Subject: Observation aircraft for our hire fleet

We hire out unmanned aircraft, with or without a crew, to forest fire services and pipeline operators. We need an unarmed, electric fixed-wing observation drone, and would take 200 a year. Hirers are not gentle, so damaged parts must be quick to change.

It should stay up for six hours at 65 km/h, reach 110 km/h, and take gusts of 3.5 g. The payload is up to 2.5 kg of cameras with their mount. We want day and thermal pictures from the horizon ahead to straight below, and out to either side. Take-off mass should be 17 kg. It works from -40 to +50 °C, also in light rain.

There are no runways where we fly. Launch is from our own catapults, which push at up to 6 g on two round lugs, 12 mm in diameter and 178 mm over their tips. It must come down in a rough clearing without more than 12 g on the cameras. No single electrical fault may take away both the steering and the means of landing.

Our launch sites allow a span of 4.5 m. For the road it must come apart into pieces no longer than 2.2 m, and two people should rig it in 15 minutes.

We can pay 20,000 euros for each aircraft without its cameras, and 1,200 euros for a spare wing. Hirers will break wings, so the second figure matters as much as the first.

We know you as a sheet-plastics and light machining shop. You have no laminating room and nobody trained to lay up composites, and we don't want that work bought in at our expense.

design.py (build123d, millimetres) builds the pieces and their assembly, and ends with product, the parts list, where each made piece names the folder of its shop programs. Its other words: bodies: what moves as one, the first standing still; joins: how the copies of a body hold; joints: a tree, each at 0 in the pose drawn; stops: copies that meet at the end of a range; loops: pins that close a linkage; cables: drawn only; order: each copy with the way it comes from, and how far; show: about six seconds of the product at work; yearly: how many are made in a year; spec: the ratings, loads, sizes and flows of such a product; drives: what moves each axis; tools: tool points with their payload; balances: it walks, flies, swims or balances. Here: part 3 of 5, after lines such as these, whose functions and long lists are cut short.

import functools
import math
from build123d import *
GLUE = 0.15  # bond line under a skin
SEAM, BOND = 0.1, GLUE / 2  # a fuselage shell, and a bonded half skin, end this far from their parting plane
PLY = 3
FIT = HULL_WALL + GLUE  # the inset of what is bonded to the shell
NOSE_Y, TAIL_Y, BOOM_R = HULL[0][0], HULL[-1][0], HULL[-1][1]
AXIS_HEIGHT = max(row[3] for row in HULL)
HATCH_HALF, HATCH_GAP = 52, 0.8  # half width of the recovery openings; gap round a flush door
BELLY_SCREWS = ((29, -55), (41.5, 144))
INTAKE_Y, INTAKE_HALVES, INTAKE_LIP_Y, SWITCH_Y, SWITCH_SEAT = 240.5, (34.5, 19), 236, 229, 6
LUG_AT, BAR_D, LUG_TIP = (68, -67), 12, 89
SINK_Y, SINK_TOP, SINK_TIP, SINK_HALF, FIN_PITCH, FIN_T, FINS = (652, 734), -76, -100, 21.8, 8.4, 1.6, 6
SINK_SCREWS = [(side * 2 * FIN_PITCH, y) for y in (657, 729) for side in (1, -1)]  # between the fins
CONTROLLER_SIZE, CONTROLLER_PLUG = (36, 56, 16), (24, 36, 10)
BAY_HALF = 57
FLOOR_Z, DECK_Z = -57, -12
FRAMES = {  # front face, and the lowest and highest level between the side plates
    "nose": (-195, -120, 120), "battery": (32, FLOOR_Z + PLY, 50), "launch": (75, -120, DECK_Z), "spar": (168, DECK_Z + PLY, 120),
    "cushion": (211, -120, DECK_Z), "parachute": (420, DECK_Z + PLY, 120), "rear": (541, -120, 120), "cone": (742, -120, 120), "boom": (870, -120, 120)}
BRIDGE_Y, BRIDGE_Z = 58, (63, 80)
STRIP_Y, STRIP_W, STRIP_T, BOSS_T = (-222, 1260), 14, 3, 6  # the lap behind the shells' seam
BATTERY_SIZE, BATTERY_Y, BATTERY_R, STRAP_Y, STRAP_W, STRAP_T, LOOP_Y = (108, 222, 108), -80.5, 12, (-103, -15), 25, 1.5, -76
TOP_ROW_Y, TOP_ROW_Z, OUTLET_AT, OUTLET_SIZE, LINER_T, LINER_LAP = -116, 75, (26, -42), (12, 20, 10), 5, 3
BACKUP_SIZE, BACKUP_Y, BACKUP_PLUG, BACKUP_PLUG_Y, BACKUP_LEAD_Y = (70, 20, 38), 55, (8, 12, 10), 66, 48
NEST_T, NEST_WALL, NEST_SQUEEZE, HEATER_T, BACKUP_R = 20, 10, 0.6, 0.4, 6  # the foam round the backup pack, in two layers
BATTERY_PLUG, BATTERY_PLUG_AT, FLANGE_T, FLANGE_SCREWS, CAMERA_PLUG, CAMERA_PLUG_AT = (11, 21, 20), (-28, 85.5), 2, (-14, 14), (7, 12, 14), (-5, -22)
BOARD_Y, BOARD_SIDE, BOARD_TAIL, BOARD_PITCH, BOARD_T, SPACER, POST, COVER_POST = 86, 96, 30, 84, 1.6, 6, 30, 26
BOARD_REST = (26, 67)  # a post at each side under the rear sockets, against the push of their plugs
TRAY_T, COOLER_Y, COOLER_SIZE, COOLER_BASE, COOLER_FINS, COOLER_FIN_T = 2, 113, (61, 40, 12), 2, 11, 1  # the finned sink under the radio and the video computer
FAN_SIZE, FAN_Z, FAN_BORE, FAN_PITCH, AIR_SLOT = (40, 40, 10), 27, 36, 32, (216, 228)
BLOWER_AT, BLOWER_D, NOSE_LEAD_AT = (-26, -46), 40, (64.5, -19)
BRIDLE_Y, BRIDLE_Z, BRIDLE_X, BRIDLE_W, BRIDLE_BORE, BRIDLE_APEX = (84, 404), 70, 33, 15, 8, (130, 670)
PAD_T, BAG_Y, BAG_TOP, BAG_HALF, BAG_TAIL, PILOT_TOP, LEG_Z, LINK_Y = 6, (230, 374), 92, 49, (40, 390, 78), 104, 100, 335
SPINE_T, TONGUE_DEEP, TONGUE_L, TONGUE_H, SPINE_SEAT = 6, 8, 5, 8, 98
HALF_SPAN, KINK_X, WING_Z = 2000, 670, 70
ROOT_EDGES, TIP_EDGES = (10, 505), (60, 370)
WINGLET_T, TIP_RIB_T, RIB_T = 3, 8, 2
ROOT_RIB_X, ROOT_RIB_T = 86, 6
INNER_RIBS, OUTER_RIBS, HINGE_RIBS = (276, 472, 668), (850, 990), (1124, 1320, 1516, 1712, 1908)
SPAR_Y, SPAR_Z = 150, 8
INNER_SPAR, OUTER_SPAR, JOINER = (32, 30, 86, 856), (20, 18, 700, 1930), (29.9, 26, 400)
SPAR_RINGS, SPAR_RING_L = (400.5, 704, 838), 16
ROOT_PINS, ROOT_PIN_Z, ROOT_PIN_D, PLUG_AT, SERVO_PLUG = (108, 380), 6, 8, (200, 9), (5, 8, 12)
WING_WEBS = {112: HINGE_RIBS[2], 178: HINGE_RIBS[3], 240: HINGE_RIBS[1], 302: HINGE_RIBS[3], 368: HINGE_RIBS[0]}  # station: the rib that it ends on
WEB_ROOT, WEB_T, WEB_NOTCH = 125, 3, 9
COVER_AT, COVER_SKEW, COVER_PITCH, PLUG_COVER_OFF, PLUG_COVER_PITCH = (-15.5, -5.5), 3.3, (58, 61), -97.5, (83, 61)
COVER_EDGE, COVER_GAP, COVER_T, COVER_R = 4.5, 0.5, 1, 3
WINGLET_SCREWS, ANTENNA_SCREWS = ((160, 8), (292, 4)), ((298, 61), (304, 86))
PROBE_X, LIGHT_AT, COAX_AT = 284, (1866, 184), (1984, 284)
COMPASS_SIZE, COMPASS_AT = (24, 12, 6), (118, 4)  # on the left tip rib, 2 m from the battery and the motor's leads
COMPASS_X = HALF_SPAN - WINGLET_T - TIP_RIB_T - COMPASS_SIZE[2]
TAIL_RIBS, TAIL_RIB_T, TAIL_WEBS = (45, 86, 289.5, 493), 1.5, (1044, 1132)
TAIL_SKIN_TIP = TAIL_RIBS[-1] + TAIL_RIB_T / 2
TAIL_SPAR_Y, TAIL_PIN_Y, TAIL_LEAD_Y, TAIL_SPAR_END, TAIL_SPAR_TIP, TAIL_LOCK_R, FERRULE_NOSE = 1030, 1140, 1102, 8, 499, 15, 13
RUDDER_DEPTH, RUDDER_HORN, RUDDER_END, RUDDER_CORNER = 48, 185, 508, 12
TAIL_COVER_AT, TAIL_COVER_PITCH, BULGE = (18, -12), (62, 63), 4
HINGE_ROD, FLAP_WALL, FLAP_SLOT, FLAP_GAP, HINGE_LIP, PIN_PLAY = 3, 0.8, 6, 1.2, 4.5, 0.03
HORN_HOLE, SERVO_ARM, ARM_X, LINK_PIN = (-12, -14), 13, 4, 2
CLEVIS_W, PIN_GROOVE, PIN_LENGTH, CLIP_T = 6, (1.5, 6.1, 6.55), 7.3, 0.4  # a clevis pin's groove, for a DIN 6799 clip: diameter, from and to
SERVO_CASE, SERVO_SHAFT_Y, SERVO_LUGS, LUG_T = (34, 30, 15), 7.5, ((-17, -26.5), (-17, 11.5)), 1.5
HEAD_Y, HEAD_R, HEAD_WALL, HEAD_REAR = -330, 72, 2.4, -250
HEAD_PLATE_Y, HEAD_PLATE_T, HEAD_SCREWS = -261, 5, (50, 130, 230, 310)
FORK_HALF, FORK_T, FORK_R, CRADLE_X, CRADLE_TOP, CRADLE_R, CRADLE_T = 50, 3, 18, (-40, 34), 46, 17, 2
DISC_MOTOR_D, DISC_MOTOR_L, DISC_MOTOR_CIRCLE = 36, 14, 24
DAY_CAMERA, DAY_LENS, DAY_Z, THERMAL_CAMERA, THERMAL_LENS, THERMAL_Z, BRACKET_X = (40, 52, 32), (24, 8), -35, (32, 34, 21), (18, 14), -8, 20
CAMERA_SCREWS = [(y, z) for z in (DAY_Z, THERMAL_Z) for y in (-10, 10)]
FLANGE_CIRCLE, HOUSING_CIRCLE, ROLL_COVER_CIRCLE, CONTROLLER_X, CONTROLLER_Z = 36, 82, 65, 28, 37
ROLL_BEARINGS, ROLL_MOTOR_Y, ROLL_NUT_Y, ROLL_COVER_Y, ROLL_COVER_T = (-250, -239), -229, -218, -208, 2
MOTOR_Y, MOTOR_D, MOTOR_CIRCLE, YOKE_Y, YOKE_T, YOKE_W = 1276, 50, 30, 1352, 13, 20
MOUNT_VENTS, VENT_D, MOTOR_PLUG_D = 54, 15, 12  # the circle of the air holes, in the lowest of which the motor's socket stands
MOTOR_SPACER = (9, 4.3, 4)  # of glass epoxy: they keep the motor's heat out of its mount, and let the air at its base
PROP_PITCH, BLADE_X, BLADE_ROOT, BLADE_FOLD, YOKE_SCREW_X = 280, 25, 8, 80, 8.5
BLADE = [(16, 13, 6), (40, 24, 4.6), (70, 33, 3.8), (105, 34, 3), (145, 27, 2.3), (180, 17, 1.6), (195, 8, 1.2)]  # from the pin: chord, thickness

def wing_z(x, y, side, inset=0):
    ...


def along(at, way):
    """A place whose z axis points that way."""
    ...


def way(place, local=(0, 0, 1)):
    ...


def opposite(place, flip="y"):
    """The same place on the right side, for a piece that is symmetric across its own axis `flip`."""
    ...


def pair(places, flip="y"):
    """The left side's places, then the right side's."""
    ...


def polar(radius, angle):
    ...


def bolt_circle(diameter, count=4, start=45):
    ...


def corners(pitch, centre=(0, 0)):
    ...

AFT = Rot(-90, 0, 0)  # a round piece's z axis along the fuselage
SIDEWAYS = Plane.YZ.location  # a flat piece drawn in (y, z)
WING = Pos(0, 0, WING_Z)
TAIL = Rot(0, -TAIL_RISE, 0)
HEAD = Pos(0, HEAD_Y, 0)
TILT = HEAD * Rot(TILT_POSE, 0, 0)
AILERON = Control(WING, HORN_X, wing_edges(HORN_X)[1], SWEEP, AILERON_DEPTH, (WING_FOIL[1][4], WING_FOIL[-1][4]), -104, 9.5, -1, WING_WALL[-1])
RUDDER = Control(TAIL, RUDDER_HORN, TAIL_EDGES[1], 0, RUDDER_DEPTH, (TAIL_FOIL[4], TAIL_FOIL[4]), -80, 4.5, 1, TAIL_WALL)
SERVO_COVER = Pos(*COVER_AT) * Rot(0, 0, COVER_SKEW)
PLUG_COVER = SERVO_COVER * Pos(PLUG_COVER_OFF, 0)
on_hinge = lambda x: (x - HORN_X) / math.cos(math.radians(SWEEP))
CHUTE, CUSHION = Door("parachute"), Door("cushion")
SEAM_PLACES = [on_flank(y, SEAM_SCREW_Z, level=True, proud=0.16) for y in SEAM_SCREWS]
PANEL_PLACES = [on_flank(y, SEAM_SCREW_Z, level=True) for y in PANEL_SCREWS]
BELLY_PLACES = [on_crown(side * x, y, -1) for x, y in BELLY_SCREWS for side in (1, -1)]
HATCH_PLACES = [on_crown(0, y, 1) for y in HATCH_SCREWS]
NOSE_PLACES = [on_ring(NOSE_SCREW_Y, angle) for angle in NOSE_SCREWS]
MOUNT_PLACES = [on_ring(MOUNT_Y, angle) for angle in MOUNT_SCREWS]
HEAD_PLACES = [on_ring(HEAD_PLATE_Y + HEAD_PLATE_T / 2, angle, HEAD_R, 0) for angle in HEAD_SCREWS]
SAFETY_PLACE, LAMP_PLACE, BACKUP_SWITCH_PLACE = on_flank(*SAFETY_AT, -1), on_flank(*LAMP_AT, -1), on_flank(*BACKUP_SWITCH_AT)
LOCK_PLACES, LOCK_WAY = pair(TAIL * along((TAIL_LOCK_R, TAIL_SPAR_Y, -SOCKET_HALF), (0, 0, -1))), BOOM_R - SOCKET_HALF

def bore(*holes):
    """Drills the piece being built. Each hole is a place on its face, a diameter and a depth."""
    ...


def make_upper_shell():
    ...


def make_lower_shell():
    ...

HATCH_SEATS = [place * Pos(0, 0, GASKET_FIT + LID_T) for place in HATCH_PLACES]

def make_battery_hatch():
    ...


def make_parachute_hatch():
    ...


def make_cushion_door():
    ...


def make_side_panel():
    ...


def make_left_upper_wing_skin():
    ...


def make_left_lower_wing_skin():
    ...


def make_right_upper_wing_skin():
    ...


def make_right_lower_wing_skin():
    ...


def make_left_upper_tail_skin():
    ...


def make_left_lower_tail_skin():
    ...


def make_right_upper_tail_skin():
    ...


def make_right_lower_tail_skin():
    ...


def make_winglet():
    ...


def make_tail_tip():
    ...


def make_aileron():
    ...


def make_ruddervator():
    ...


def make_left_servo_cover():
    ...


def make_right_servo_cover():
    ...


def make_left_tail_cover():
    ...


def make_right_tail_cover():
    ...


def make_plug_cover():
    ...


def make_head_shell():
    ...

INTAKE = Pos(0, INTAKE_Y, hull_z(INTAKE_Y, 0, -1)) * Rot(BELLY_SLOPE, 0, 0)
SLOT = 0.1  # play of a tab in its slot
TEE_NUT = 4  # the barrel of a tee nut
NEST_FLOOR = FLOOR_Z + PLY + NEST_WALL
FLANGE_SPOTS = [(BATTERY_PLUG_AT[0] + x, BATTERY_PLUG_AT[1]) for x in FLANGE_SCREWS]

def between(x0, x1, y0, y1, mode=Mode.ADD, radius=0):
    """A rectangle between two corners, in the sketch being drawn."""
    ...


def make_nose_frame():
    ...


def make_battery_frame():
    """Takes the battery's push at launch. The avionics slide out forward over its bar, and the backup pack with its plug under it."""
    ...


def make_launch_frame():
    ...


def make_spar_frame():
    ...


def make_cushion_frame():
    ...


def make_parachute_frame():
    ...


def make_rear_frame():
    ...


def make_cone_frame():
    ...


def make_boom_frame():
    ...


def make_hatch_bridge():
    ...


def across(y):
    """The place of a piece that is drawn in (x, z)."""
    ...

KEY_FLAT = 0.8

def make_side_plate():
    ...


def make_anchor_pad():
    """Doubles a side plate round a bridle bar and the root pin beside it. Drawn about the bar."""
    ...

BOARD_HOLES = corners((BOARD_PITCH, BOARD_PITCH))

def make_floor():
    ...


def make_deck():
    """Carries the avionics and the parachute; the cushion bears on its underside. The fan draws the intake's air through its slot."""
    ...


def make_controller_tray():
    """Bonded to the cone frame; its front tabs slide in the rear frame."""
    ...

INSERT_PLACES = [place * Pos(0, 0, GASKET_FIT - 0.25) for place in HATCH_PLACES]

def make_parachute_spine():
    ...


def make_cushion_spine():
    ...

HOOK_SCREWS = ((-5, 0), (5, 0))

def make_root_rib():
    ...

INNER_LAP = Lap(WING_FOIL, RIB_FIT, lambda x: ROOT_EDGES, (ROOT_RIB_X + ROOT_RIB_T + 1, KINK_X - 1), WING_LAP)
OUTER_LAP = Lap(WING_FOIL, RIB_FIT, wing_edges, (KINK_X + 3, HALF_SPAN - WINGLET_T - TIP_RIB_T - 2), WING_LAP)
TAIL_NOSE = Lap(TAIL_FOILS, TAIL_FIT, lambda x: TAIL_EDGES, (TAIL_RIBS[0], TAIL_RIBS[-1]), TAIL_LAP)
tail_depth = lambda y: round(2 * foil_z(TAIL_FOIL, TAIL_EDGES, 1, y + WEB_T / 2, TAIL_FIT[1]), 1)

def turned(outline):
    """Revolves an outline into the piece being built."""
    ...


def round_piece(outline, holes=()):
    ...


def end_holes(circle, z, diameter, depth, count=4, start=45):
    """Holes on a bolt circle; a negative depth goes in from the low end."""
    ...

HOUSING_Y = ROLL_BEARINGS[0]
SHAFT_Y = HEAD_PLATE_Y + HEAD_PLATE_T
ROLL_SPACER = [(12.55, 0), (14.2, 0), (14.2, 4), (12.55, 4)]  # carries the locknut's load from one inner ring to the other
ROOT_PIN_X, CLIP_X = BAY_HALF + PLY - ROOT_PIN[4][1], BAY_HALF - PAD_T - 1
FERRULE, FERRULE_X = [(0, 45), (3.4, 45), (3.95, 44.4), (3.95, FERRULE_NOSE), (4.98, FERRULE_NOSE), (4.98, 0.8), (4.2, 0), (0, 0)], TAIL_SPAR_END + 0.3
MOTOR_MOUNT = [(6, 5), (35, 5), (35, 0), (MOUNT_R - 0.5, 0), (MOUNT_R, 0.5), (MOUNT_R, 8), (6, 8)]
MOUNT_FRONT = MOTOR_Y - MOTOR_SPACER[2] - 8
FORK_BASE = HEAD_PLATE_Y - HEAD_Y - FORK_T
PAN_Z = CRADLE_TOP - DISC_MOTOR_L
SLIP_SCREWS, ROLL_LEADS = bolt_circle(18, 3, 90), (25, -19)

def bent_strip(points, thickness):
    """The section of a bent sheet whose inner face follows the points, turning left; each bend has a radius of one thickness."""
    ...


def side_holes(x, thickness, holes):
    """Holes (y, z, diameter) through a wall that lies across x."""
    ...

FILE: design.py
MOTOR_HOLES = [(*spot, 2.9) for spot in bolt_circle(DISC_MOTOR_CIRCLE)]
FORK_SEAT, TILT_AXLE_HOLE = [(along((-FORK_HALF - FORK_T, 0, 0), (-1, 0, 0)), 15.99, FORK_T + 0.5)], 6.1  # 16 M7, for a 688 bearing
AXLE_ARM_HOLES = [(0, 0, TILT_AXLE_HOLE), *((y, z, 4.5) for y, z, _ in MOTOR_HOLES)]  # a driver passes through to the tilt rotor's screws
FORK_BASE_HOLES = [(0, 0, 7), *((*spot, 3.4) for spot in bolt_circle(FLANGE_CIRCLE))]


def make_fork():
    with BuildPart() as fork:
        extrude(bent_strip([(FORK_HALF, -FORK_R), (FORK_HALF, FORK_BASE), (-FORK_HALF, FORK_BASE), (-FORK_HALF, -FORK_R)], FORK_T), amount=FORK_R, both=True)
        with BuildSketch(Plane.YZ):
            Circle(FORK_R)
            between(0, 80, -FORK_R, FORK_R)
        extrude(amount=60, both=True, mode=Mode.INTERSECT)
        bore(*side_holes(FORK_HALF, FORK_T, MOTOR_HOLES + [(0, 0, 7)]), *FORK_SEAT)
        bore(*((along((x, FORK_BASE + FORK_T, z), (0, 1, 0)), d, FORK_T + 0.5) for x, z, d in FORK_BASE_HOLES))
    return fork.part


def make_tilt_cradle():
    right, left = CRADLE_X
    with BuildPart() as cradle:
        with BuildSketch(Plane.XZ):
            add(bent_strip([(left, -CRADLE_R), (left, CRADLE_TOP), (right, CRADLE_TOP), (right, -CRADLE_R)], CRADLE_T))
        extrude(amount=CRADLE_R, both=True)
        with BuildSketch(Plane.YZ):
            Circle(CRADLE_R)
            between(-CRADLE_R, CRADLE_R, 0, 60)
        extrude(amount=60, both=True, mode=Mode.INTERSECT)
        bore(*side_holes(left, CRADLE_T, MOTOR_HOLES), *side_holes(right - CRADLE_T, CRADLE_T, AXLE_ARM_HOLES))
        bore(*((Pos(x, y, CRADLE_TOP + CRADLE_T), d, CRADLE_T + 0.5) for x, y, d in MOTOR_HOLES + [(0, 0, 7)]))
    return cradle.part


BRACKET_ENDS, BRACKET_HALF = (-15, DAY_Z - 6), 15


def make_camera_bracket():
    top = PAN_Z - CRADLE_T
    with BuildPart() as bracket:
        with BuildSketch(Plane.XZ):
            add(bent_strip([(BRACKET_X, BRACKET_ENDS[1]), (BRACKET_X, top), (BRACKET_ENDS[0], top)], CRADLE_T))
        extrude(amount=BRACKET_HALF, both=True)
        bore(*side_holes(BRACKET_X, CRADLE_T, [(y, z, 2.9) for y, z in CAMERA_SCREWS]))
        bore(*((Pos(x, y, PAN_Z), d, CRADLE_T + 0.5) for x, y, d in MOTOR_HOLES))
    return bracket.part



UP = (Align.CENTER, Align.CENTER, Align.MIN)
DOWN = (Align.CENTER, Align.CENTER, Align.MAX)


def screw(diameter, length, head, high, crown, key):
    """A screw with its head's outline and the socket for its key."""
    with BuildPart() as part:
        turned([(0, -length), (0.38 * diameter, -length), (diameter / 2, 0.12 * diameter - length), (diameter / 2, 0), (head / 2, 0),
                (head / 2, high * crown[0]), (head / 2 * crown[1], high), (0, high)])
        with BuildSketch(Plane.XY.offset(high)):
            RegularPolygon(key / 2, 6, major_radius=False)
        extrude(amount=-0.55 * high, mode=Mode.SUBTRACT)
    return part.part


def cap_screw(diameter, length):
    head, key = {2: (3.8, 1.5), 2.5: (4.5, 2), 3: (5.5, 2.5), 4: (7, 3)}[diameter]
    return screw(diameter, length, head, diameter, (0.9, 0.92), key)


def button_screw(diameter, length):
    head, high, key = {2.5: (4.7, 1.4, 1.5), 3: (5.7, 1.65, 2)}[diameter]
    return screw(diameter, length, head, high, (0.25, 0.5), key)


def tapping_screw(diameter, length):
    head, high = {2.2: (4.2, 1.8), 2.9: (5.5, 2.4)}[diameter]
    with BuildPart() as part:
        turned([(0, -length), (0.2, -length), (diameter / 2, 0.8 * diameter - length), (diameter / 2, 0), (head / 2, 0), (head / 2, 0.58 * high), (head / 3, high), (0, high)])
        with Locations((0, 0, high)):
            Box(diameter, 0.5, 1, align=DOWN, mode=Mode.SUBTRACT)
            Box(0.5, diameter, 1, align=DOWN, mode=Mode.SUBTRACT)
    return part.part


def tube(outside, inside, length, start=0):
    with BuildPart() as part:
        with BuildSketch(Plane.XY.offset(start)):
            Circle(outside / 2)
            if inside:
                Circle(inside / 2, mode=Mode.SUBTRACT)
        extrude(amount=length)
    return part.part


def grommet(hole, wall, inside):
    """For a hole in a wall that stands on z = 0."""
    rim, lip = hole / 2 + 0.7, 0.8
    return round_piece([(inside / 2, -lip), (rim, -lip), (rim, 0), (hole / 2, 0), (hole / 2, wall), (rim, wall), (rim, wall + lip), (inside / 2, wall + lip)])


def hexagon(flats, length, holes):
    with BuildPart() as part:
        with BuildSketch():
            RegularPolygon(flats / 2, 6, major_radius=False)
        extrude(amount=length)
        bore(*holes)
    return part.part


def case(size, radius, holes=()):
    """A boxed unit that stands on z = 0."""
    with BuildPart() as part:
        with BuildSketch():
            RectangleRounded(*size[:2], radius)
        extrude(amount=size[2])
        bore(*holes)
    return part.part


def servo_case():
    length, width, thick = SERVO_CASE
    with BuildPart() as part:
        with BuildSketch():
            between(-length, 0, SERVO_SHAFT_Y - width, SERVO_SHAFT_Y, radius=1.5)
        extrude(amount=thick / 2, both=True)
        with BuildSketch():
            between(SERVO_LUGS[0][0] - 4, SERVO_LUGS[0][0] + 4, SERVO_LUGS[0][1] - 3.5, SERVO_LUGS[1][1] + 3.5, radius=3)
            with Locations(*SERVO_LUGS):
                Circle(1.2, mode=Mode.SUBTRACT)
        extrude(amount=LUG_T / 2, both=True)
        bore((along((0, 0, 0), (1, 0, 0)), 6.1, 8))
    return part.part


def servo_output(arm):
    """The splined shaft with the arm or the disc that comes with it."""
    with BuildPart() as part:
        with BuildSketch(Plane.YZ.offset(-7.9)):
            Circle(3)
        extrude(amount=7.9 + ARM_X - 1)
        with BuildSketch(Plane.YZ.offset(ARM_X - 1.5 if arm else 0.5)):
            if arm:
                Circle(4.5)
                Polygon((-4, 0), (-2.8, -SERVO_ARM), (2.8, -SERVO_ARM), (4, 0), align=None)
                with Locations((0, -SERVO_ARM)):
                    Circle(2.8)
                    Circle((LINK_PIN + PIN_PLAY) / 2, mode=Mode.SUBTRACT)
            else:
                Circle(7.3)
                with Locations(*((0, y) for y, _ in HOOK_SCREWS)):
                    Circle(1, mode=Mode.SUBTRACT)
        extrude(amount=3 if arm else ARM_X - 0.5)
    return part.part


def clevis():
    with BuildPart() as part:
        with BuildSketch(Plane.YZ):
            between(-2.5, 20, -2.5, 2.5, radius=2)
            Circle((LINK_PIN + PIN_PLAY) / 2, mode=Mode.SUBTRACT)
        extrude(amount=CLEVIS_W / 2, both=True)
        Box(3.2, 16, 6, mode=Mode.SUBTRACT)
        bore((along((0, 20, 0), (0, 1, 0)), 3, 10))
    return part.part


def clevis_pin():
    """Its head lies on z = 0."""
    radius, (groove, near, far) = LINK_PIN / 2, PIN_GROOVE
    return round_piece([(0, -0.8), (1.75, -0.8), (1.75, 0), (radius, 0), (radius, near), (groove / 2, near), (groove / 2, far), (radius, far),
                        (radius, PIN_LENGTH - 0.3), (radius - 0.3, PIN_LENGTH), (0, PIN_LENGTH)])


def e_clip():
    """Open toward +x."""
    with BuildPart() as part:
        with BuildSketch():
            Circle(2)
            Circle(PIN_GROOVE[0] / 2, mode=Mode.SUBTRACT)
            between(0, 3, -0.6, 0.6, Mode.SUBTRACT)
        extrude(amount=CLIP_T)
    return part.part


def fan():
    """It stands on z = 0, and blows that way."""
    with BuildPart() as part:
        add(case(FAN_SIZE, 3, [(Pos(*spot, FAN_SIZE[2]), 3.4, FAN_SIZE[2] + 1) for spot in corners((FAN_PITCH, FAN_PITCH))]))
        Cylinder(FAN_BORE / 2 + 0.5, FAN_SIZE[2], align=UP, mode=Mode.SUBTRACT)
        Cylinder(9, FAN_SIZE[2] - 1, align=UP)
        Box(FAN_BORE + 2, 2, 1.5, align=UP)
        Box(2, FAN_BORE + 2, 1.5, align=UP)
    return part.part


def disc_motor_stator():
    return round_piece([(0, 0), (DISC_MOTOR_D / 2, 0), (DISC_MOTOR_D / 2, 4), (12, 4), (12, 9.7), (0, 9.7)], end_holes(DISC_MOTOR_CIRCLE, 0, 2.5, -3.8))


def disc_motor_rotor():
    return round_piece([(0, 10), (12.1, 10), (12.1, 4.3), (DISC_MOTOR_D / 2, 4.3), (DISC_MOTOR_D / 2, DISC_MOTOR_L), (0, DISC_MOTOR_L)],
                       end_holes(DISC_MOTOR_CIRCLE, DISC_MOTOR_L, 2.5, 3.6))


def camera(size, lens):
    """A camera block with its lens toward -y and two tapped holes in its left side, which is x = 0."""
    with BuildPart() as part:
        Box(*size, align=(Align.MAX, Align.CENTER, Align.CENTER))
        with BuildSketch(Plane.XZ.offset(size[1] / 2)):
            with Locations((-size[0] / 2, 0)):
                Circle(lens[0] / 2)
        extrude(amount=lens[1])
        bore(*((along((0, y, 0), (1, 0, 0)), 2.5, 4) for y, _ in CAMERA_SCREWS[:2]))
    return part.part


def gimbal_controller():
    with BuildPart() as part:
        with Locations((0, 0, 4)):
            Box(2 * CONTROLLER_X + 8, 30, 6, align=UP)
        with Locations((CONTROLLER_X, 0), (-CONTROLLER_X, 0)):
            Cylinder(2.5, 4, align=UP)
        bore(*((along((side * CONTROLLER_X, 0, 0), (0, 0, -1)), 2.5, 6) for side in (1, -1)))
    return part.part


def slip_ring_body():
    top = ROLL_COVER_T + 2
    return round_piece([(0, top), (12, top), (12, ROLL_COVER_T), (6.25, ROLL_COVER_T), (6.25, -20), (2.55, -20), (2.55, -10), (0, -10)],
                       [(Pos(x, y, top), 2.3, 2.5) for x, y in SLIP_SCREWS])


def motor_stator():
    with BuildPart() as part:
        turned([(0, 0), (MOTOR_D / 2, 0), (MOTOR_D / 2, 8), (20.5, 8), (20.5, 42), (0, 42)])
        bore(*end_holes(MOTOR_CIRCLE, 0, 4, -7))
    return part.part


def motor_socket():
    """The plastic socket that is potted onto the motor's base, and in which its leads end."""
    with BuildPart() as part:
        with Locations((0, MOUNT_VENTS / 2, -12)):
            Cylinder(MOTOR_PLUG_D / 2, 18, align=UP)
            Cylinder(MOTOR_PLUG_D / 2 - 1, 8, align=UP, mode=Mode.SUBTRACT)
        Cylinder(MOTOR_D / 2 + 0.05, 8, align=UP, mode=Mode.SUBTRACT)
    return part.part


def motor_controller():
    with BuildPart() as part:
        add(case(CONTROLLER_SIZE, 3))
        with Locations((0, 0, CONTROLLER_SIZE[2])):
            add(connector(CONTROLLER_PLUG, True, 0), mode=Mode.SUBTRACT)
    return part.part


def motor_rotor():
    seat = YOKE_Y - MOTOR_Y
    return round_piece([(0, 42.5), (20.6, 42.5), (20.6, 8.5), (MOTOR_D / 2, 8.5), (MOTOR_D / 2, 45), (19, 50), (7, 52), (7, seat - 11), (12, seat - 9), (12, seat),
                        (4, seat), (4, seat + YOKE_T + 14), (0, seat + YOKE_T + 14)], end_holes(2 * YOKE_SCREW_X, seat, 3, 8, 2, 0))

def blade():
    """About its hinge pin: x outward, z aft. The two corners of its root stop on the yoke, open and folded."""
    lobe = 8.5
    stop = math.degrees(math.acos(YOKE_T / 2 / lobe))
    with BuildPart() as part:
        for x, chord, thick in BLADE:
            with BuildSketch(Plane.YZ.offset(x)):
                Ellipse(chord / 2, thick / 2, rotation=-math.degrees(math.atan(PROP_PITCH / (2 * math.pi * (BLADE_X + x)))) if x > BLADE[0][0] else -75)
        loft()
        with BuildSketch(Plane.XZ):
            Circle(4.9)
            between(0, BLADE[0][0] + 1, -4.9, 4.9)
        extrude(amount=BLADE_ROOT / 2, both=True)
        with BuildSketch(Plane.XZ):
            for corner in (180 + stop, 180 - stop - BLADE_FOLD):
                Polygon((0, 0), polar(4.8, corner - 40), polar(lobe, corner), polar(4.8, corner + 40), align=None)
        extrude(amount=BLADE_ROOT / 4, both=True)
        bore((along((0, BLADE_ROOT / 2, 0), (0, 1, 0)), 4.06, BLADE_ROOT + 1))
    return part.part


def battery():
    """Three layers of 21700 cells, five by five, and nine more in a top row. It stands on two rubber feet, between which its lifting loop passes.
    Heater foils between the layers keep the cells above 5 C, from the pack's own charge."""
    half, rear = BATTERY_SIZE[0] / 2, BATTERY_SIZE[1] / 2
    with BuildPart() as part:
        for top, length in ((half, BATTERY_SIZE[1]), (TOP_ROW_Z, BATTERY_Y + rear - TOP_ROW_Y)):
            with BuildSketch(Plane.XZ.offset(-rear)):
                between(-half, half, -BATTERY_SIZE[2] / 2, top, radius=BATTERY_R)
            extrude(amount=length)
        with Locations(*((0, y, -BATTERY_SIZE[2] / 2) for y in (-75, 80))):
            Box(80, 40, STRAP_T, align=DOWN)
        with Locations((OUTLET_AT[0], OUTLET_AT[1] - BATTERY_Y, TOP_ROW_Z)):
            Box(*OUTLET_SIZE, align=UP)
    return part.part


BACKUP_SIDE = Plane(origin=(-BACKUP_SIZE[0] / 2, BACKUP_PLUG_Y - BACKUP_Y, 0), x_dir=(0, 0, 1), z_dir=(-1, 0, 0)).location


def backup_battery():
    """About its middle, with its socket in the right side."""
    with BuildPart() as part:
        with BuildSketch(Plane.XZ):
            RectangleRounded(*BACKUP_SIZE[:2], BACKUP_R)
        extrude(amount=BACKUP_SIZE[2] / 2, both=True)
        with Locations(BACKUP_SIDE):
            add(connector(BACKUP_PLUG, True, 0), mode=Mode.SUBTRACT)
    return part.part


def backup_tab():
    """Bonded to the backup pack's front, which is y = 0. It passes under the battery frame's bar, and stands up ahead of it."""
    run = [(0, -8), (0, 8), (-4.4, 8), (-4.4, 46)]
    with BuildPart() as part:
        with BuildSketch(Plane.YZ):
            Polygon(*run, *((y - 0.6, z - 0.6) for y, z in run[::-1]), align=None)
        extrude(amount=10, both=True)
    return part.part


def backup_heater():
    """A foil under the backup pack, with its thermostat against the pack's right side."""
    with BuildPart() as part:
        with BuildSketch():
            between(-BACKUP_SIZE[0] / 2 - 8, BACKUP_SIZE[0] / 2 - 6, -BACKUP_SIZE[2] / 2 + 1, BACKUP_SIZE[2] / 2 - 1, radius=1)
        extrude(amount=HEATER_T)
        with Locations((-BACKUP_SIZE[0] / 2, BACKUP_LEAD_Y - BACKUP_Y - 4, 0)):
            Box(8, 12, 4.5, align=(Align.MAX, Align.CENTER, Align.MIN))
    return part.part


def strap(half, low, high, radius, handle=0):
    """A strap drawn tight over a round-shouldered section in (x, z); with a handle, a loop that stands so far off its top."""
    with BuildPart() as part:
        with BuildSketch(Plane.XZ):
            for grow, mode in ((STRAP_T, Mode.ADD), (0, Mode.SUBTRACT)):
                with BuildSketch(mode=Mode.PRIVATE) as loop:
                    between(-half - grow, half + grow, low - grow, high + grow)
                    fillet(loop.vertices().sort_by(Axis.Y)[0 if handle else -2:], radius + grow)
                    if handle:
                        Polygon(*((side * x, z + grow) for side, x, z in ((1, half - radius, high), (1, 20, high + handle), (-1, 20, high + handle), (-1, half - radius, high))), align=None)
                add(loop.sketch, mode=mode)
        extrude(amount=STRAP_W / 2, both=True)
    return part.part


def connector(size, male, grip=0.04):
    """One half of a keyed connector whose halves meet at z = 0; the plug comes from +z."""
    with BuildPart() as part:
        Box(*size, align=UP if male else DOWN)
        with BuildSketch() as tongue:
            Rectangle(size[0] - 2.4 + grip * male, size[1] - 2.4)
            chamfer(tongue.vertices().sort_by(Axis.Y)[-2:], size[0] / 5)
        extrude(amount=-size[2] / 2, mode=Mode.ADD if male else Mode.SUBTRACT)
    return part.part


def battery_socket():
    """Screwed down by the flange at its foot."""
    foot = -BATTERY_PLUG[2]
    with BuildPart() as part:
        add(connector(BATTERY_PLUG, False))
        with Locations((0, 0, foot)):
            add(case((BATTERY_PLUG[0], 2 * FLANGE_SCREWS[1] + 8, FLANGE_T), 2))
        bore(*((Pos(0, y, foot + FLANGE_T), 3.4, FLANGE_T + 1) for y in FLANGE_SCREWS))
    return part.part


def keyed(outline, diameter, start, end):
    """One half of a round connector, with the flat that clocks it in its hole."""
    with BuildPart() as part:
        turned(outline)
        with Locations((diameter / 2 - KEY_FLAT, 0, start)):
            Box(2, diameter, end - start, align=(Align.MIN, Align.CENTER, Align.MIN), mode=Mode.SUBTRACT)
    return part.part


def tee_nut():
    """Its flange lies on z = 0; the prongs are left out"""
    return round_piece([(1.5, -2.8), (TEE_NUT / 2 + 0.02, -2.8), (TEE_NUT / 2 + 0.02, 0), (4.5, 0), (4.5, 0.8), (1.5, 0.8)])


def r_clip():
    """About its pin; the straight leg runs along y."""
    with BuildPart() as part:
        with BuildLine() as wire:
            FilletPolyline((0, -8), (0, 19), (7.5, 19), (7.5, 12), (2, 5.6), (5.75, 0), (2, -5.6), (5.5, -9), radius=2)
        with BuildSketch(Plane.XZ.offset(8)):
            Circle(0.8)
        sweep(path=wire.line)
    return part.part


def parachute():
    """The bag, whose tail lies between the rear root pins; the cap of the pilot chute, whose spring bears on the hatch's spine; and the link of the ground release,
    which the bridle passes through."""
    with BuildPart() as part:
        for half, rear, top in ((BAG_HALF, BAG_Y[1], BAG_TOP), BAG_TAIL):
            with BuildSketch(Plane.YZ):
                between(BAG_Y[0], rear, DECK_Z + PLY, top, radius=14)
            extrude(amount=half, both=True)
        with Locations((0, BAG_Y[0] + 39, BAG_TOP)):
            Cylinder(24, PILOT_TOP - BAG_TOP, align=UP)
        with BuildSketch(Plane.YZ.offset(12)):
            with Locations((LINK_Y - 10, BAG_TOP + 1)):
                SlotOverall(54, 15)
                SlotOverall(46, 7, mode=Mode.SUBTRACT)
        extrude(amount=4)
    return part.part


def bridle():
    """Four webbing legs, each hitched round a bar, as they lie stowed."""
    front, rear = ((y, BRIDLE_Z + BAR_D / 2) for y in BRIDLE_Y)
    run = [front, (SPAR_Y - 10, LEG_Z + SLOT), (BAG_Y[0], LEG_Z + SLOT), (BAG_Y[0] + 25, BAG_TOP), (BAG_Y[1] - 6, BAG_TOP), rear]
    with BuildPart() as part:
        with BuildSketch(*(Plane.YZ.offset(side * BRIDLE_X) for side in (1, -1))):
            Polygon(*run, *((y, z + STRAP_T) for y, z in run[::-1]), align=None)
            with Locations(*((y, BRIDLE_Z) for y in BRIDLE_Y)):
                Circle(BAR_D / 2 + STRAP_T + 0.5)
                Circle(BAR_D / 2, mode=Mode.SUBTRACT)
        extrude(amount=BRIDLE_W / 2, both=True)
        with Locations((0, LINK_Y, BAG_TOP)):
            Box(2 * BRIDLE_X, BRIDLE_W, STRAP_T, align=UP)
    return part.part


def cushion():
    """The folded cushion, on its patch of hook and loop. It reaches back to the blower on the right, and leaves the latch free on the left."""
    front, rear = FRAMES["launch"][0] + PLY + 2, FRAMES["cushion"][0]
    with BuildPart() as part:
        for right, left, end in ((-HATCH_HALF + 2, HATCH_HALF - 2, rear - 45), (-HATCH_HALF + 2, -4, rear - 4)):
            with BuildSketch(Plane.YZ.offset(right)):
                between(front, end, -70, DECK_Z - STRAP_T, radius=8)
            extrude(amount=left - right)
        with Locations((-20, (front + rear) / 2, DECK_Z)):
            Box(30, 100, STRAP_T, align=DOWN)
        with BuildSketch(Plane.XZ.offset(-rear)):
            with Locations(BLOWER_AT):
                Circle(BLOWER_D / 2 - 1)
        extrude(amount=12)
    return part.part


def probe():
    """An airspeed probe and its sensor, whose case is bonded to the rib beside it."""
    with BuildPart() as part:
        turned([(0, -24), (3, -24), (3, 4), (2, 6), (2, 34), (1, 37), (0, 37)])
        with Locations((INNER_RIBS[0] + RIB_T / 2 - PROBE_X, 0, -20)):
            Box(14, 10, 16, align=(Align.MIN, Align.CENTER, Align.MAX))
    return part.part


# Where every copy sits, in aircraft axes. Paired copies: the left side's first

LIFT = Pos(0, 0, AXIS_HEIGHT)
HERE = [Pos(0, 0, 0)]
DOORS_BOTH = (CHUTE, CUSHION)
CONTROLS = (AILERON, RUDDER)
FLIP = Rot(180, 0, 0)
PROPELLER = Pos(0, YOKE_Y, 0) * Rot(0, -14, 0) * AFT
TILT_MOTOR = along((FORK_HALF, 0, 0), (-1, 0, 0))
PAN_MOTOR = TILT * Pos(0, 0, CRADLE_TOP) * FLIP
BOARD_Z = DECK_Z + PLY + SPACER
TRAY_Z = BOARD_Z + BOARD_T + POST
TRAY_TOP = TRAY_Z + TRAY_T
BATTERY_Z = FLOOR_Z + PLY + STRAP_T + BATTERY_SIZE[2] / 2
BACKUP = Pos(0, BACKUP_Y, NEST_FLOOR + HEATER_T + BACKUP_SIZE[1] / 2)
# The battery's plug lies under the open hatch with room for a finger at each side, and is pulled forward
BATTERY_JOINT = Plane(origin=(BATTERY_PLUG_AT[0], BRIDGE_Y - BATTERY_PLUG[2], BATTERY_PLUG_AT[1]), x_dir=(0, 0, 1), z_dir=(0, -1, 0)).location
FAN = Pos(0, FRAMES["spar"][0] + PLY, FAN_Z) * AFT
CONTROLLER = Pos(0, sum(SINK_Y) / 2, SINK_TOP)
MOTOR_JOINT = Pos(0, MOTOR_Y - 12, -MOUNT_VENTS / 2) * AFT * FLIP
SERVO_JOINTS = [AILERON.cover * PLUG_COVER * Pos(0, 33, AILERON.ledge + 1.6 + SERVO_PLUG[0] / 2) * Rot(0, 0, -90) * Rot(0, 90, 0),
                RUDDER.cover * Pos(TAIL_COVER_AT[0] - 33.5, -31, RUDDER.ledge + 1.6 + SERVO_PLUG[0] / 2) * Rot(0, 90, 0)]
CAMERA_JOINT = Pos(CAMERA_PLUG_AT[0], ROLL_COVER_Y + ROLL_COVER_T + CAMERA_PLUG[0] / 2, CAMERA_PLUG_AT[1]) * SIDEWAYS
BOARD_SPOTS = [(x, BOARD_Y + y) for x, y in BOARD_HOLES]
aft = lambda y: Pos(0, y, 0) * AFT
in_wing = lambda x, y=0, z=0: WING * Pos(x, y, z) * SIDEWAYS
in_tail = lambda x, y=0: TAIL * Pos(x, y, 0) * SIDEWAYS
circle_of = lambda place, diameter, z: [place * Pos(x, y, z) for x, y in bolt_circle(diameter)]
facing = lambda places: [place * FLIP for place in places]
web_places = lambda control, ribs: [control.under * Pos((a + b) / 2, -11 - WEB_T / 2, control.ledge) * Rot(90, 0, 0) for a, b in zip(ribs, ribs[1:])]
cover_screws = lambda control, place, pitch: [control.cover * place * Pos(x, y, control.ledge - COVER_T) * FLIP for x, y in corners(pitch)]
lug_screws = lambda control: [control.cover * Pos(x, y, z + LUG_T / 2) for x, y, z in control.lugs]
link_pins = lambda control: [end * Pos(-CLEVIS_W / 2, 0, 0) * SIDEWAYS for end in (control.link, control.link_end)]
pushrod = lambda control, length: control.link * Pos(0, (control.link_length + length) / 2, 0) * AFT
AILERON_ROD = (on_hinge(HINGE_RIBS[0] - 4), on_hinge(HINGE_RIBS[-1] + 10))
RUDDER_ROD = (TAIL_RIBS[1] - 3 - RUDDER_HORN, TAIL_SKIN_TIP + 10 - RUDDER_HORN)

PLACES = {
    **{name: HERE for name in ("Upper shell", "Lower shell", "Left seam strip", "Right seam strip", "Battery hatch", "Battery hatch gasket", "Parachute hatch",
                               "Parachute hatch gasket", "Cushion door", "Side panel", "Packed parachute", "Bridle", "Landing cushion")},
    **{f"{name.title()} frame": [across(y + PLY / 2)] for name, (y, _, _) in FRAMES.items()},
    "Side plate": pair(Pos(BAY_HALF + PLY / 2, 0, 0) * SIDEWAYS, "z"),
    "Anchor pad": pair([Pos(BAY_HALF - PAD_T / 2, y, BRIDLE_Z) * Rot(0, 0, turn) * SIDEWAYS for y, turn in zip(BRIDLE_Y, (0, 180))], "z"),
    "Hatch bridge": [across(BRIDGE_Y + PLY / 2)], "Bearer": [across(BELLY_SCREWS[0][1])],
    "Floor": [Pos(0, 0, FLOOR_Z + PLY / 2)], "Deck": [Pos(0, 0, DECK_Z + PLY / 2)], "Controller tray": [Pos(0, 0, SINK_TOP + PLY / 2)],
    "Seam screw": pair(SEAM_PLACES), "Panel screw": [opposite(place) for place in PANEL_PLACES], "Belly screw": BELLY_PLACES[:2],
    "Panel boss": [opposite(place) * Pos(0, 0, -FIT - SEAM - STRIP_T - GLUE - 0.12 - BOSS_T) for place in PANEL_PLACES],
    "Front hatch block": [Pos(0, FRAMES["nose"][0], HATCH_PLACES[0].position.Z)], "Rear hatch block": [Pos(0, BRIDGE_Y, HATCH_PLACES[1].position.Z)],
    "Hatch insert": INSERT_PLACES, "Hatch screw": HATCH_SEATS,
    "Launch bar": [Pos(0, *LUG_AT) * SIDEWAYS], "Bridle bar": [Pos(0, y, BRIDLE_Z) * SIDEWAYS for y in BRIDLE_Y],
    "Joiner socket": [in_wing(0, SPAR_Y, SPAR_Z)], "Wing joiner": [in_wing(0, SPAR_Y, SPAR_Z)],
    "Wing socket": pair(in_wing(BAY_HALF - 5, *PLUG_AT)), "Wing plug": pair(in_wing(ROOT_RIB_X, *PLUG_AT)),
    "Wing clip": pair([in_wing(CLIP_X, y, ROOT_PIN_Z) for y in ROOT_PINS], "z"),
    "Spar socket": [across(TAIL_SPAR_Y)], "Socket ring": [across(TAIL_SPAR_Y)], "Pin socket": [across(TAIL_PIN_Y)], "Tail lock screw": LOCK_PLACES,
    "Intake": [INTAKE], "Key switch": [INTAKE * Pos(0, SWITCH_Y - INTAKE_Y, SWITCH_SEAT) * FLIP, BACKUP_SWITCH_PLACE], "Sink well": HERE,
    "Heat sink": [Pos(0, 0, SINK_TOP)], "Sink screw": [Pos(x, y, SINK_TOP - PLY) * FLIP for x, y in SINK_SCREWS],
    "Tee nut": [Pos(*spot, DECK_Z) * FLIP for spot in BOARD_SPOTS] + [Pos(x, y, SINK_TOP + PLY) for x, y in SINK_SCREWS]
    + [Pos(x, BRIDGE_Y + PLY, z) * AFT for x, z in FLANGE_SPOTS],
    "Motor controller": [CONTROLLER], "Controller plug": [CONTROLLER * Pos(0, 0, CONTROLLER_SIZE[2])],
    "Backup battery": [BACKUP], "Backup plug": [BACKUP * BACKUP_SIDE], "Backup tab": [BACKUP * Pos(0, -BACKUP_SIZE[2] / 2, 0)],
    "Backup nest": [across(BACKUP_Y + side * NEST_T / 2) for side in (1, -1)], "Backup heater": [Pos(0, BACKUP_Y, NEST_FLOOR)],
    "Bay liner": pair(Pos(BAY_HALF + PLY + LINER_T / 2, 0, 0) * SIDEWAYS, "z"),
    "Safety socket": [SAFETY_PLACE], "Safety plug": [SAFETY_PLACE], "Status lamp": [LAMP_PLACE],
    "Battery": [Pos(0, BATTERY_Y, BATTERY_Z)], "Battery loop": [Pos(0, LOOP_Y, BATTERY_Z)], "Battery strap": [Pos(0, y, 0) for y in STRAP_Y],
    "Battery socket screw": [BATTERY_JOINT * Pos(0, y, FLANGE_T - BATTERY_PLUG[2]) for y in FLANGE_SCREWS],
    "Battery socket": [BATTERY_JOINT], "Battery plug": [BATTERY_JOINT], "Camera socket": [CAMERA_JOINT], "Camera plug": [CAMERA_JOINT],
    "Board spacer": [Pos(*spot, BOARD_Z - SPACER) for spot in BOARD_SPOTS], "Board rest": pair(Pos(BOARD_REST[0], BOARD_Y + BOARD_REST[1], BOARD_Z - SPACER)),
    "Power board": [Pos(0, BOARD_Y, BOARD_Z)], "Damper post": [Pos(*spot, BOARD_Z + BOARD_T) for spot in BOARD_SPOTS],
    "Fan": [FAN], "Fan screw": [FAN * Pos(*spot, FAN_SIZE[2]) for spot in corners((FAN_PITCH, FAN_PITCH))],
    "Fan nut": [FAN * Pos(*spot, -PLY) * FLIP for spot in corners((FAN_PITCH, FAN_PITCH))],
    "Avionics tray": [Pos(0, BOARD_Y, TRAY_Z + TRAY_T / 2)], "Avionics sink": [Pos(0, COOLER_Y, TRAY_Z)], "Cover post": [Pos(*spot, TRAY_TOP) for spot in BOARD_SPOTS],
    "Avionics cover": [Pos(0, BOARD_Y, TRAY_TOP + COVER_POST)], "Avionics screw": [Pos(*spot, TRAY_TOP + COVER_POST + COVER_T) for spot in BOARD_SPOTS],
    "Autopilot": [Pos(-15, BOARD_Y - 26, TRAY_TOP)], "Satellite receiver": [Pos(24, BOARD_Y - 22, TRAY_TOP)],
    "Radio": [Pos(-20, COOLER_Y, TRAY_TOP)], "Video computer": [Pos(19, COOLER_Y, TRAY_TOP)],
    "Blower": [Pos(BLOWER_AT[0], FRAMES["cushion"][0] + PLY, BLOWER_AT[1]) * AFT * FLIP],
    # Hatches
    "Parachute spine": [CHUTE.place * SIDEWAYS], "Cushion spine": [CUSHION.place * SIDEWAYS],
    "Door rib": [across(BELLY_SCREWS[1][1])], "Door screw": BELLY_PLACES[2:],
    "Catch pin": [door.place * Pos(-SPINE_T / 2, *door.catch) * SIDEWAYS for door in DOORS_BOTH],
    **{name: [door.servo for door in DOORS_BOTH] for name in ("Latch mount", "Latch servo", "Latch servo disc")},
    "Latch servo screw": [door.servo * Pos(x, y, LUG_T / 2) for door in DOORS_BOTH for x, y in SERVO_LUGS],
    "Latch hook": [door.hook for door in DOORS_BOTH], "Hook screw": [door.hook * Pos(*spot) * FLIP for door in DOORS_BOTH for spot in HOOK_SCREWS],
    # Wings
    **{f"{side} {face} wing skin": [WING] for side in ("Left", "Right") for face in ("upper", "lower")},
    "Root rib": pair(in_wing(ROOT_RIB_X + ROOT_RIB_T / 2), "z"), "Inner rib": pair([in_wing(x) for x in INNER_RIBS], "z"),
    **{f"Outer rib {letter}": pair(in_wing(x), "z") for letter, x in zip("AB", OUTER_RIBS)},
    **{f"Hinge rib {letter}": pair(in_wing(x), "z") for letter, x in zip("ABCDE", HINGE_RIBS)},
    "Tip rib": pair(in_wing(HALF_SPAN - WINGLET_T - TIP_RIB_T / 2), "z"), "Winglet": pair(in_wing(HALF_SPAN - WINGLET_T / 2), "z"),
    "Winglet screw": pair([in_wing(HALF_SPAN, *spot) for spot in WINGLET_SCREWS]),
    "Winglet antenna": pair(in_wing(HALF_SPAN - WINGLET_T - 1.5), "z"), "Antenna screw": pair([in_wing(HALF_SPAN, *spot) for spot in ANTENNA_SCREWS]),
    "Inner spar": pair(in_wing(INNER_SPAR[2], SPAR_Y, SPAR_Z)), "Outer spar": pair(in_wing(OUTER_SPAR[2], SPAR_Y, SPAR_Z)),
    "Spar ring": pair([in_wing(x, SPAR_Y, SPAR_Z) for x in SPAR_RINGS]), "Root pin": pair([in_wing(ROOT_PIN_X, y, ROOT_PIN_Z) for y in ROOT_PINS]),
    **{f"Wing web {letter}": pair(WING * across(y), "z") for letter, y in zip("ABCDE", WING_WEBS)},
    "Inner lap strip": [WING * INNER_LAP.place, WING * Pos(-sum(INNER_LAP.span), 0, 0) * INNER_LAP.place],
    "Left lap strip": [WING * OUTER_LAP.place], "Right lap strip": [opposite(WING * OUTER_LAP.place, "x")],
    "Aileron web": pair(web_places(AILERON, [on_hinge(x) + 1.27 for x in HINGE_RIBS]), "x"),
    "Aileron": AILERON.both_flaps(), "Aileron rod": pair(AILERON.hinge * Pos(AILERON_ROD[0], 0, 0) * SIDEWAYS),
    "Hinge bush": pair([AILERON.hinge * Pos(on_hinge(x), 0, 0) * SIDEWAYS for x in HINGE_RIBS]),
    "Wing cover frame": pair(AILERON.cover * SERVO_COVER * Pos(0, 0, AILERON.ledge)),
    "Left servo cover": [AILERON.cover], "Right servo cover": [opposite(AILERON.cover, "x")],
    "Plug cover": pair(AILERON.cover * PLUG_COVER * Pos(0, 0, AILERON.ledge - COVER_T)),
    "Wing cover screw": pair(cover_screws(AILERON, SERVO_COVER, COVER_PITCH) + cover_screws(AILERON, PLUG_COVER, PLUG_COVER_PITCH)),
    "Airspeed probe": [WING * Plane(origin=(PROBE_X, ROOT_EDGES[0], 0), x_dir=(1, 0, 0), z_dir=(0, -1, 0)).location],
    "Compass": [in_wing(COMPASS_X, *COMPASS_AT)],
    "Navigation light": [WING * along((*LIGHT_AT, wing_z(*LIGHT_AT, -1) - GLUE), way(AILERON.hinge, (0, 0, -1)))],
    # Tail
    **{f"Left {face} tail skin": [TAIL] for face in ("upper", "lower")}, **{f"Right {face} tail skin": [opposite(TAIL, "x")] for face in ("upper", "lower")},
    "Tail root rib": pair([in_tail(x) for x in TAIL_RIBS[:2]]), "Tail hinge rib": pair([in_tail(x) for x in TAIL_RIBS[2:]]),
    **{f"{name} tail web": pair([TAIL * Pos((a + b) / 2, 0, -tail_depth(y) / 2) * across(y) for a, b in zip(TAIL_RIBS[1:], TAIL_RIBS[2:])], "x")
       for name, y in zip(("Front", "Rear"), TAIL_WEBS)},
    "Tail lap strip": pair(TAIL * TAIL_NOSE.place, "z"), "Tail ferrule": pair(in_tail(FERRULE_X, TAIL_SPAR_Y)),
    "Tail spar": pair(in_tail(FERRULE_X + FERRULE_NOSE, TAIL_SPAR_Y)), "Tail pin": pair(in_tail(18, TAIL_PIN_Y)), "Tail tip": pair(in_tail(TAIL_SKIN_TIP + GLUE)),
    "Tail socket": pair(in_tail(BOOM_R, TAIL_LEAD_Y)), "Tail plug": pair(in_tail(TAIL_RIBS[0] - TAIL_RIB_T / 2, TAIL_LEAD_Y)),
    "Ruddervator web": pair(web_places(RUDDER, [x - RUDDER_HORN for x in TAIL_RIBS[1:]]), "x"),
    "Ruddervator": RUDDER.both_flaps(), "Ruddervator rod": pair(RUDDER.hinge * Pos(RUDDER_ROD[0], 0, 0) * SIDEWAYS),
    "Tail cover frame": pair(RUDDER.cover * Pos(*TAIL_COVER_AT, RUDDER.ledge)),
    "Left tail cover": [RUDDER.cover], "Right tail cover": [opposite(RUDDER.cover, "x")],
    "Tail cover screw": pair(cover_screws(RUDDER, Pos(*TAIL_COVER_AT), TAIL_COVER_PITCH)),
    # Linkages: left aileron, left ruddervator, right aileron, right ruddervator
    "Servo": pair([control.servo for control in CONTROLS], "z"), "Servo arm": pair([control.output for control in CONTROLS]),
    "Servo screw": pair([place for control in CONTROLS for place in lug_screws(control)]),
    "Servo socket": pair(SERVO_JOINTS, "x"), "Servo plug": pair(SERVO_JOINTS, "x"),
    "Horn": pair([control.under for control in CONTROLS], "x"),
    "Clevis": pair([end for control in CONTROLS for end in (control.link, control.link_end)], "x"),
    "Clevis pin": pair([place for control in CONTROLS for place in link_pins(control)]),
    "Clevis clip": pair([place * Pos(0, 0, PIN_GROOVE[2] - CLIP_T) * Rot(0, 0, 90) for control in CONTROLS for place in link_pins(control)]),
    "Pushrod nut": pair([control.link_end * Pos(0, 20, 0) * AFT for control in CONTROLS]),
    "Aileron pushrod": pair(pushrod(AILERON, 65)), "Ruddervator pushrod": pair(pushrod(RUDDER, 40)),
    # Camera head
    "Nose ring": [aft(NOSE_Y)], "Nose screw": NOSE_PLACES, "Roll housing": [aft(HOUSING_Y)], "Housing screw, thread lock": circle_of(aft(NOSE_Y), HOUSING_CIRCLE, 5),
    "Roll bearing outer": [aft(y) for y in ROLL_BEARINGS], "Roll bearing inner": [aft(y) for y in ROLL_BEARINGS], "Roll shaft": [aft(SHAFT_Y)],
    "Roll spacer": [aft(ROLL_BEARINGS[1] - ROLL_SPACER[2][1])], "Roll stator": [aft(ROLL_MOTOR_Y)], "Roll rotor": [aft(ROLL_MOTOR_Y)], "Roll nut": [aft(ROLL_NUT_Y)],
    **{name: [aft(ROLL_COVER_Y)] for name in ("Roll cover", "Roll encoder head", "Roll encoder ring", "Slip ring body", "Slip ring rotor")},
    "Roll cover screw": circle_of(aft(ROLL_COVER_Y), ROLL_COVER_CIRCLE, ROLL_COVER_T), "Slip ring screw": [aft(ROLL_COVER_Y) * Pos(x, y, ROLL_COVER_T + 2) for x, y in SLIP_SCREWS],
    "Cover grommet": [aft(ROLL_COVER_Y) * Pos(ROLL_LEADS[0], 0, 0)], "Fork grommet": [aft(HEAD_Y + FORK_BASE)],
    "Head plate": [across(HEAD_PLATE_Y + HEAD_PLATE_T / 2)], "Head screw": HEAD_PLACES,
    **{name: [HEAD] for name in ("Head shell", "Glazing tape", "Curved window", "Flat window", "Pane seal", "Fork")},
    "Fork screw": facing(circle_of(aft(HEAD_Y + FORK_BASE), FLANGE_CIRCLE, 0)), "Gimbal controller": [Pos(0, HEAD_PLATE_Y, CONTROLLER_Z) * AFT * FLIP],
    "Gimbal controller screw": [Pos(side * CONTROLLER_X, SHAFT_Y, CONTROLLER_Z) * AFT for side in (1, -1)],
    "Gimbal stator": [HEAD * TILT_MOTOR, PAN_MOTOR], "Gimbal rotor": [TILT * TILT_MOTOR, PAN_MOTOR],
    "Tilt stator screw": facing(circle_of(HEAD * TILT_MOTOR, DISC_MOTOR_CIRCLE, -FORK_T)),
    "Gimbal screw": [*circle_of(TILT * TILT_MOTOR, DISC_MOTOR_CIRCLE, DISC_MOTOR_L + CRADLE_T), *facing(circle_of(PAN_MOTOR, DISC_MOTOR_CIRCLE, -CRADLE_T)),
                     *circle_of(PAN_MOTOR, DISC_MOTOR_CIRCLE, DISC_MOTOR_L + CRADLE_T), *(TILT * Pos(BRACKET_X + CRADLE_T, *spot) * SIDEWAYS for spot in CAMERA_SCREWS)],
    "Tilt cradle": [TILT], "Camera bracket": [TILT], "Day camera": [TILT * Pos(BRACKET_X, 0, DAY_Z)], "Thermal camera": [TILT * Pos(BRACKET_X, 0, THERMAL_Z)],
    **{name: [TILT * Pos(-FORK_HALF - 4, 0, 0) * SIDEWAYS] for name in ("Tilt axle", "Tilt bearing inner", "Tilt bearing outer")},
    "Axle nut": [TILT * Pos(CRADLE_X[0], 0, 0) * SIDEWAYS],
    # Propulsion
    "Motor mount": [aft(MOUNT_FRONT)], "Mount screw": MOUNT_PLACES, "Motor stator": [aft(MOTOR_Y)], "Motor socket": [aft(MOTOR_Y)],
    "Motor spacer": circle_of(aft(MOTOR_Y), MOTOR_CIRCLE, -MOTOR_SPACER[2]), "Motor screw": facing(circle_of(aft(MOUNT_FRONT), MOTOR_CIRCLE, MOTOR_MOUNT[0][1])),
    "Motor plug": [MOTOR_JOINT], "Motor rotor": [PROPELLER * Pos(0, 0, MOTOR_Y - YOKE_Y)], "Propeller yoke": [PROPELLER], "Spinner": [PROPELLER * Pos(0, 0, YOKE_T)],
    "Yoke screw": [PROPELLER * Pos(side * YOKE_SCREW_X, 0, YOKE_T) for side in (1, -1)],
    "Propeller blade": [PROPELLER * Rot(0, 0, turn) * Pos(BLADE_X, 0, YOKE_T / 2) for turn in (0, 180)],
    "Blade pin": [PROPELLER * Rot(0, 0, turn) * Pos(BLADE_X, -YOKE_W / 2, YOKE_T / 2) * AFT for turn in (0, 180)],
}


def copies(name, piece):
    return [LIFT * place * piece for place in PLACES[name]]


def winglet_antenna():
    low, high = (Vector(spot) for spot in ANTENNA_SCREWS)
    with BuildPart() as part:
        with BuildSketch():
            SlotCenterPoint((low + high) / 2, low + (low - high) * 0.7, 16)
            with Locations(*ANTENNA_SCREWS):
                Circle(1.25, mode=Mode.SUBTRACT)
        extrude(amount=1.5, both=True)
    return part.part


def stud_post(flats, length, stud, depth):
    """A hexagon post, tapped M3 at the top, with an M3 stud below."""
    with BuildPart() as part:
        add(hexagon(flats, length, [(Pos(0, 0, length), 3, depth)]))
        Cylinder(1.5, stud, align=DOWN)
    return part.part


def nut(flats, high, thread):
    return hexagon(flats, high, [(Pos(0, 0, high), thread, high + 1)])


def dowel(diameter, length):
    radius, lead = diameter / 2, diameter / 10
    return round_piece([(0, 0), (radius - lead, 0), (radius, lead), (radius, length - lead), (radius - lead, length), (0, length)])

if __name__ == "__main__":
    assembly = Compound(children=[
        *copies("Upper shell", make_upper_shell()),  # Upper shell
        *copies("Lower shell", make_lower_shell()),  # Lower shell
        *copies("Battery hatch", make_battery_hatch()),  # Battery hatch
        *copies("Parachute hatch", make_parachute_hatch()),  # Parachute hatch
        *copies("Cushion door", make_cushion_door()),  # Cushion door
        *copies("Side panel", make_side_panel()),  # Side panel
        *copies("Left upper wing skin", make_left_upper_wing_skin()),  # Left upper wing skin
        *copies("Left lower wing skin", make_left_lower_wing_skin()),  # Left lower wing skin
        *copies("Right upper wing skin", make_right_upper_wing_skin()),  # Right upper wing skin
        *copies("Right lower wing skin", make_right_lower_wing_skin()),  # Right lower wing skin
        *copies("Left upper tail skin", make_left_upper_tail_skin()),  # Left upper tail skin
        *copies("Left lower tail skin", make_left_lower_tail_skin()),  # Left lower tail skin
        *copies("Right upper tail skin", make_right_upper_tail_skin()),  # Right upper tail skin
        *copies("Right lower tail skin", make_right_lower_tail_skin()),  # Right lower tail skin
        *copies("Aileron", make_aileron()),  # Aileron
        *copies("Ruddervator", make_ruddervator()),  # Ruddervator
        *copies("Winglet", make_winglet()),  # Winglet
        *copies("Tail tip", make_tail_tip()),  # Tail tip
        *copies("Left servo cover", make_left_servo_cover()),  # Left servo cover
        *copies("Right servo cover", make_right_servo_cover()),  # Right servo cover
        *copies("Plug cover", make_plug_cover()),  # Plug cover
        *copies("Left tail cover", make_left_tail_cover()),  # Left tail cover
        *copies("Right tail cover", make_right_tail_cover()),  # Right tail cover
        *copies("Head shell", make_head_shell()),  # Head shell
        *copies("Side plate", make_side_plate()),  # Side plate
        *copies("Nose frame", make_nose_frame()),  # Nose frame
        *copies("Battery frame", make_battery_frame()),  # Battery frame
        *copies("Launch frame", make_launch_frame()),  # Launch frame
        *copies("Spar frame", make_spar_frame()),  # Spar frame
        *copies("Cushion frame", make_cushion_frame()),  # Cushion frame
        *copies("Parachute frame", make_parachute_frame()),  # Parachute frame
        *copies("Rear frame", make_rear_frame()),  # Rear frame
        *copies("Cone frame", make_cone_frame()),  # Cone frame
        *copies("Boom frame", make_boom_frame()),  # Boom frame
        *copies("Hatch bridge", make_hatch_bridge()),  # Hatch bridge
        *copies("Floor", make_floor()),  # Floor
        *copies("Deck", make_deck()),  # Deck
        *copies("Controller tray", make_controller_tray()),  # Controller tray
        *copies("Parachute spine", make_parachute_spine()),  # Parachute spine
        *copies("Cushion spine", make_cushion_spine()),  # Cushion spine
        *copies("Anchor pad", make_anchor_pad()),  # Anchor pad
        *copies("Root rib", make_root_rib()),  # Root rib
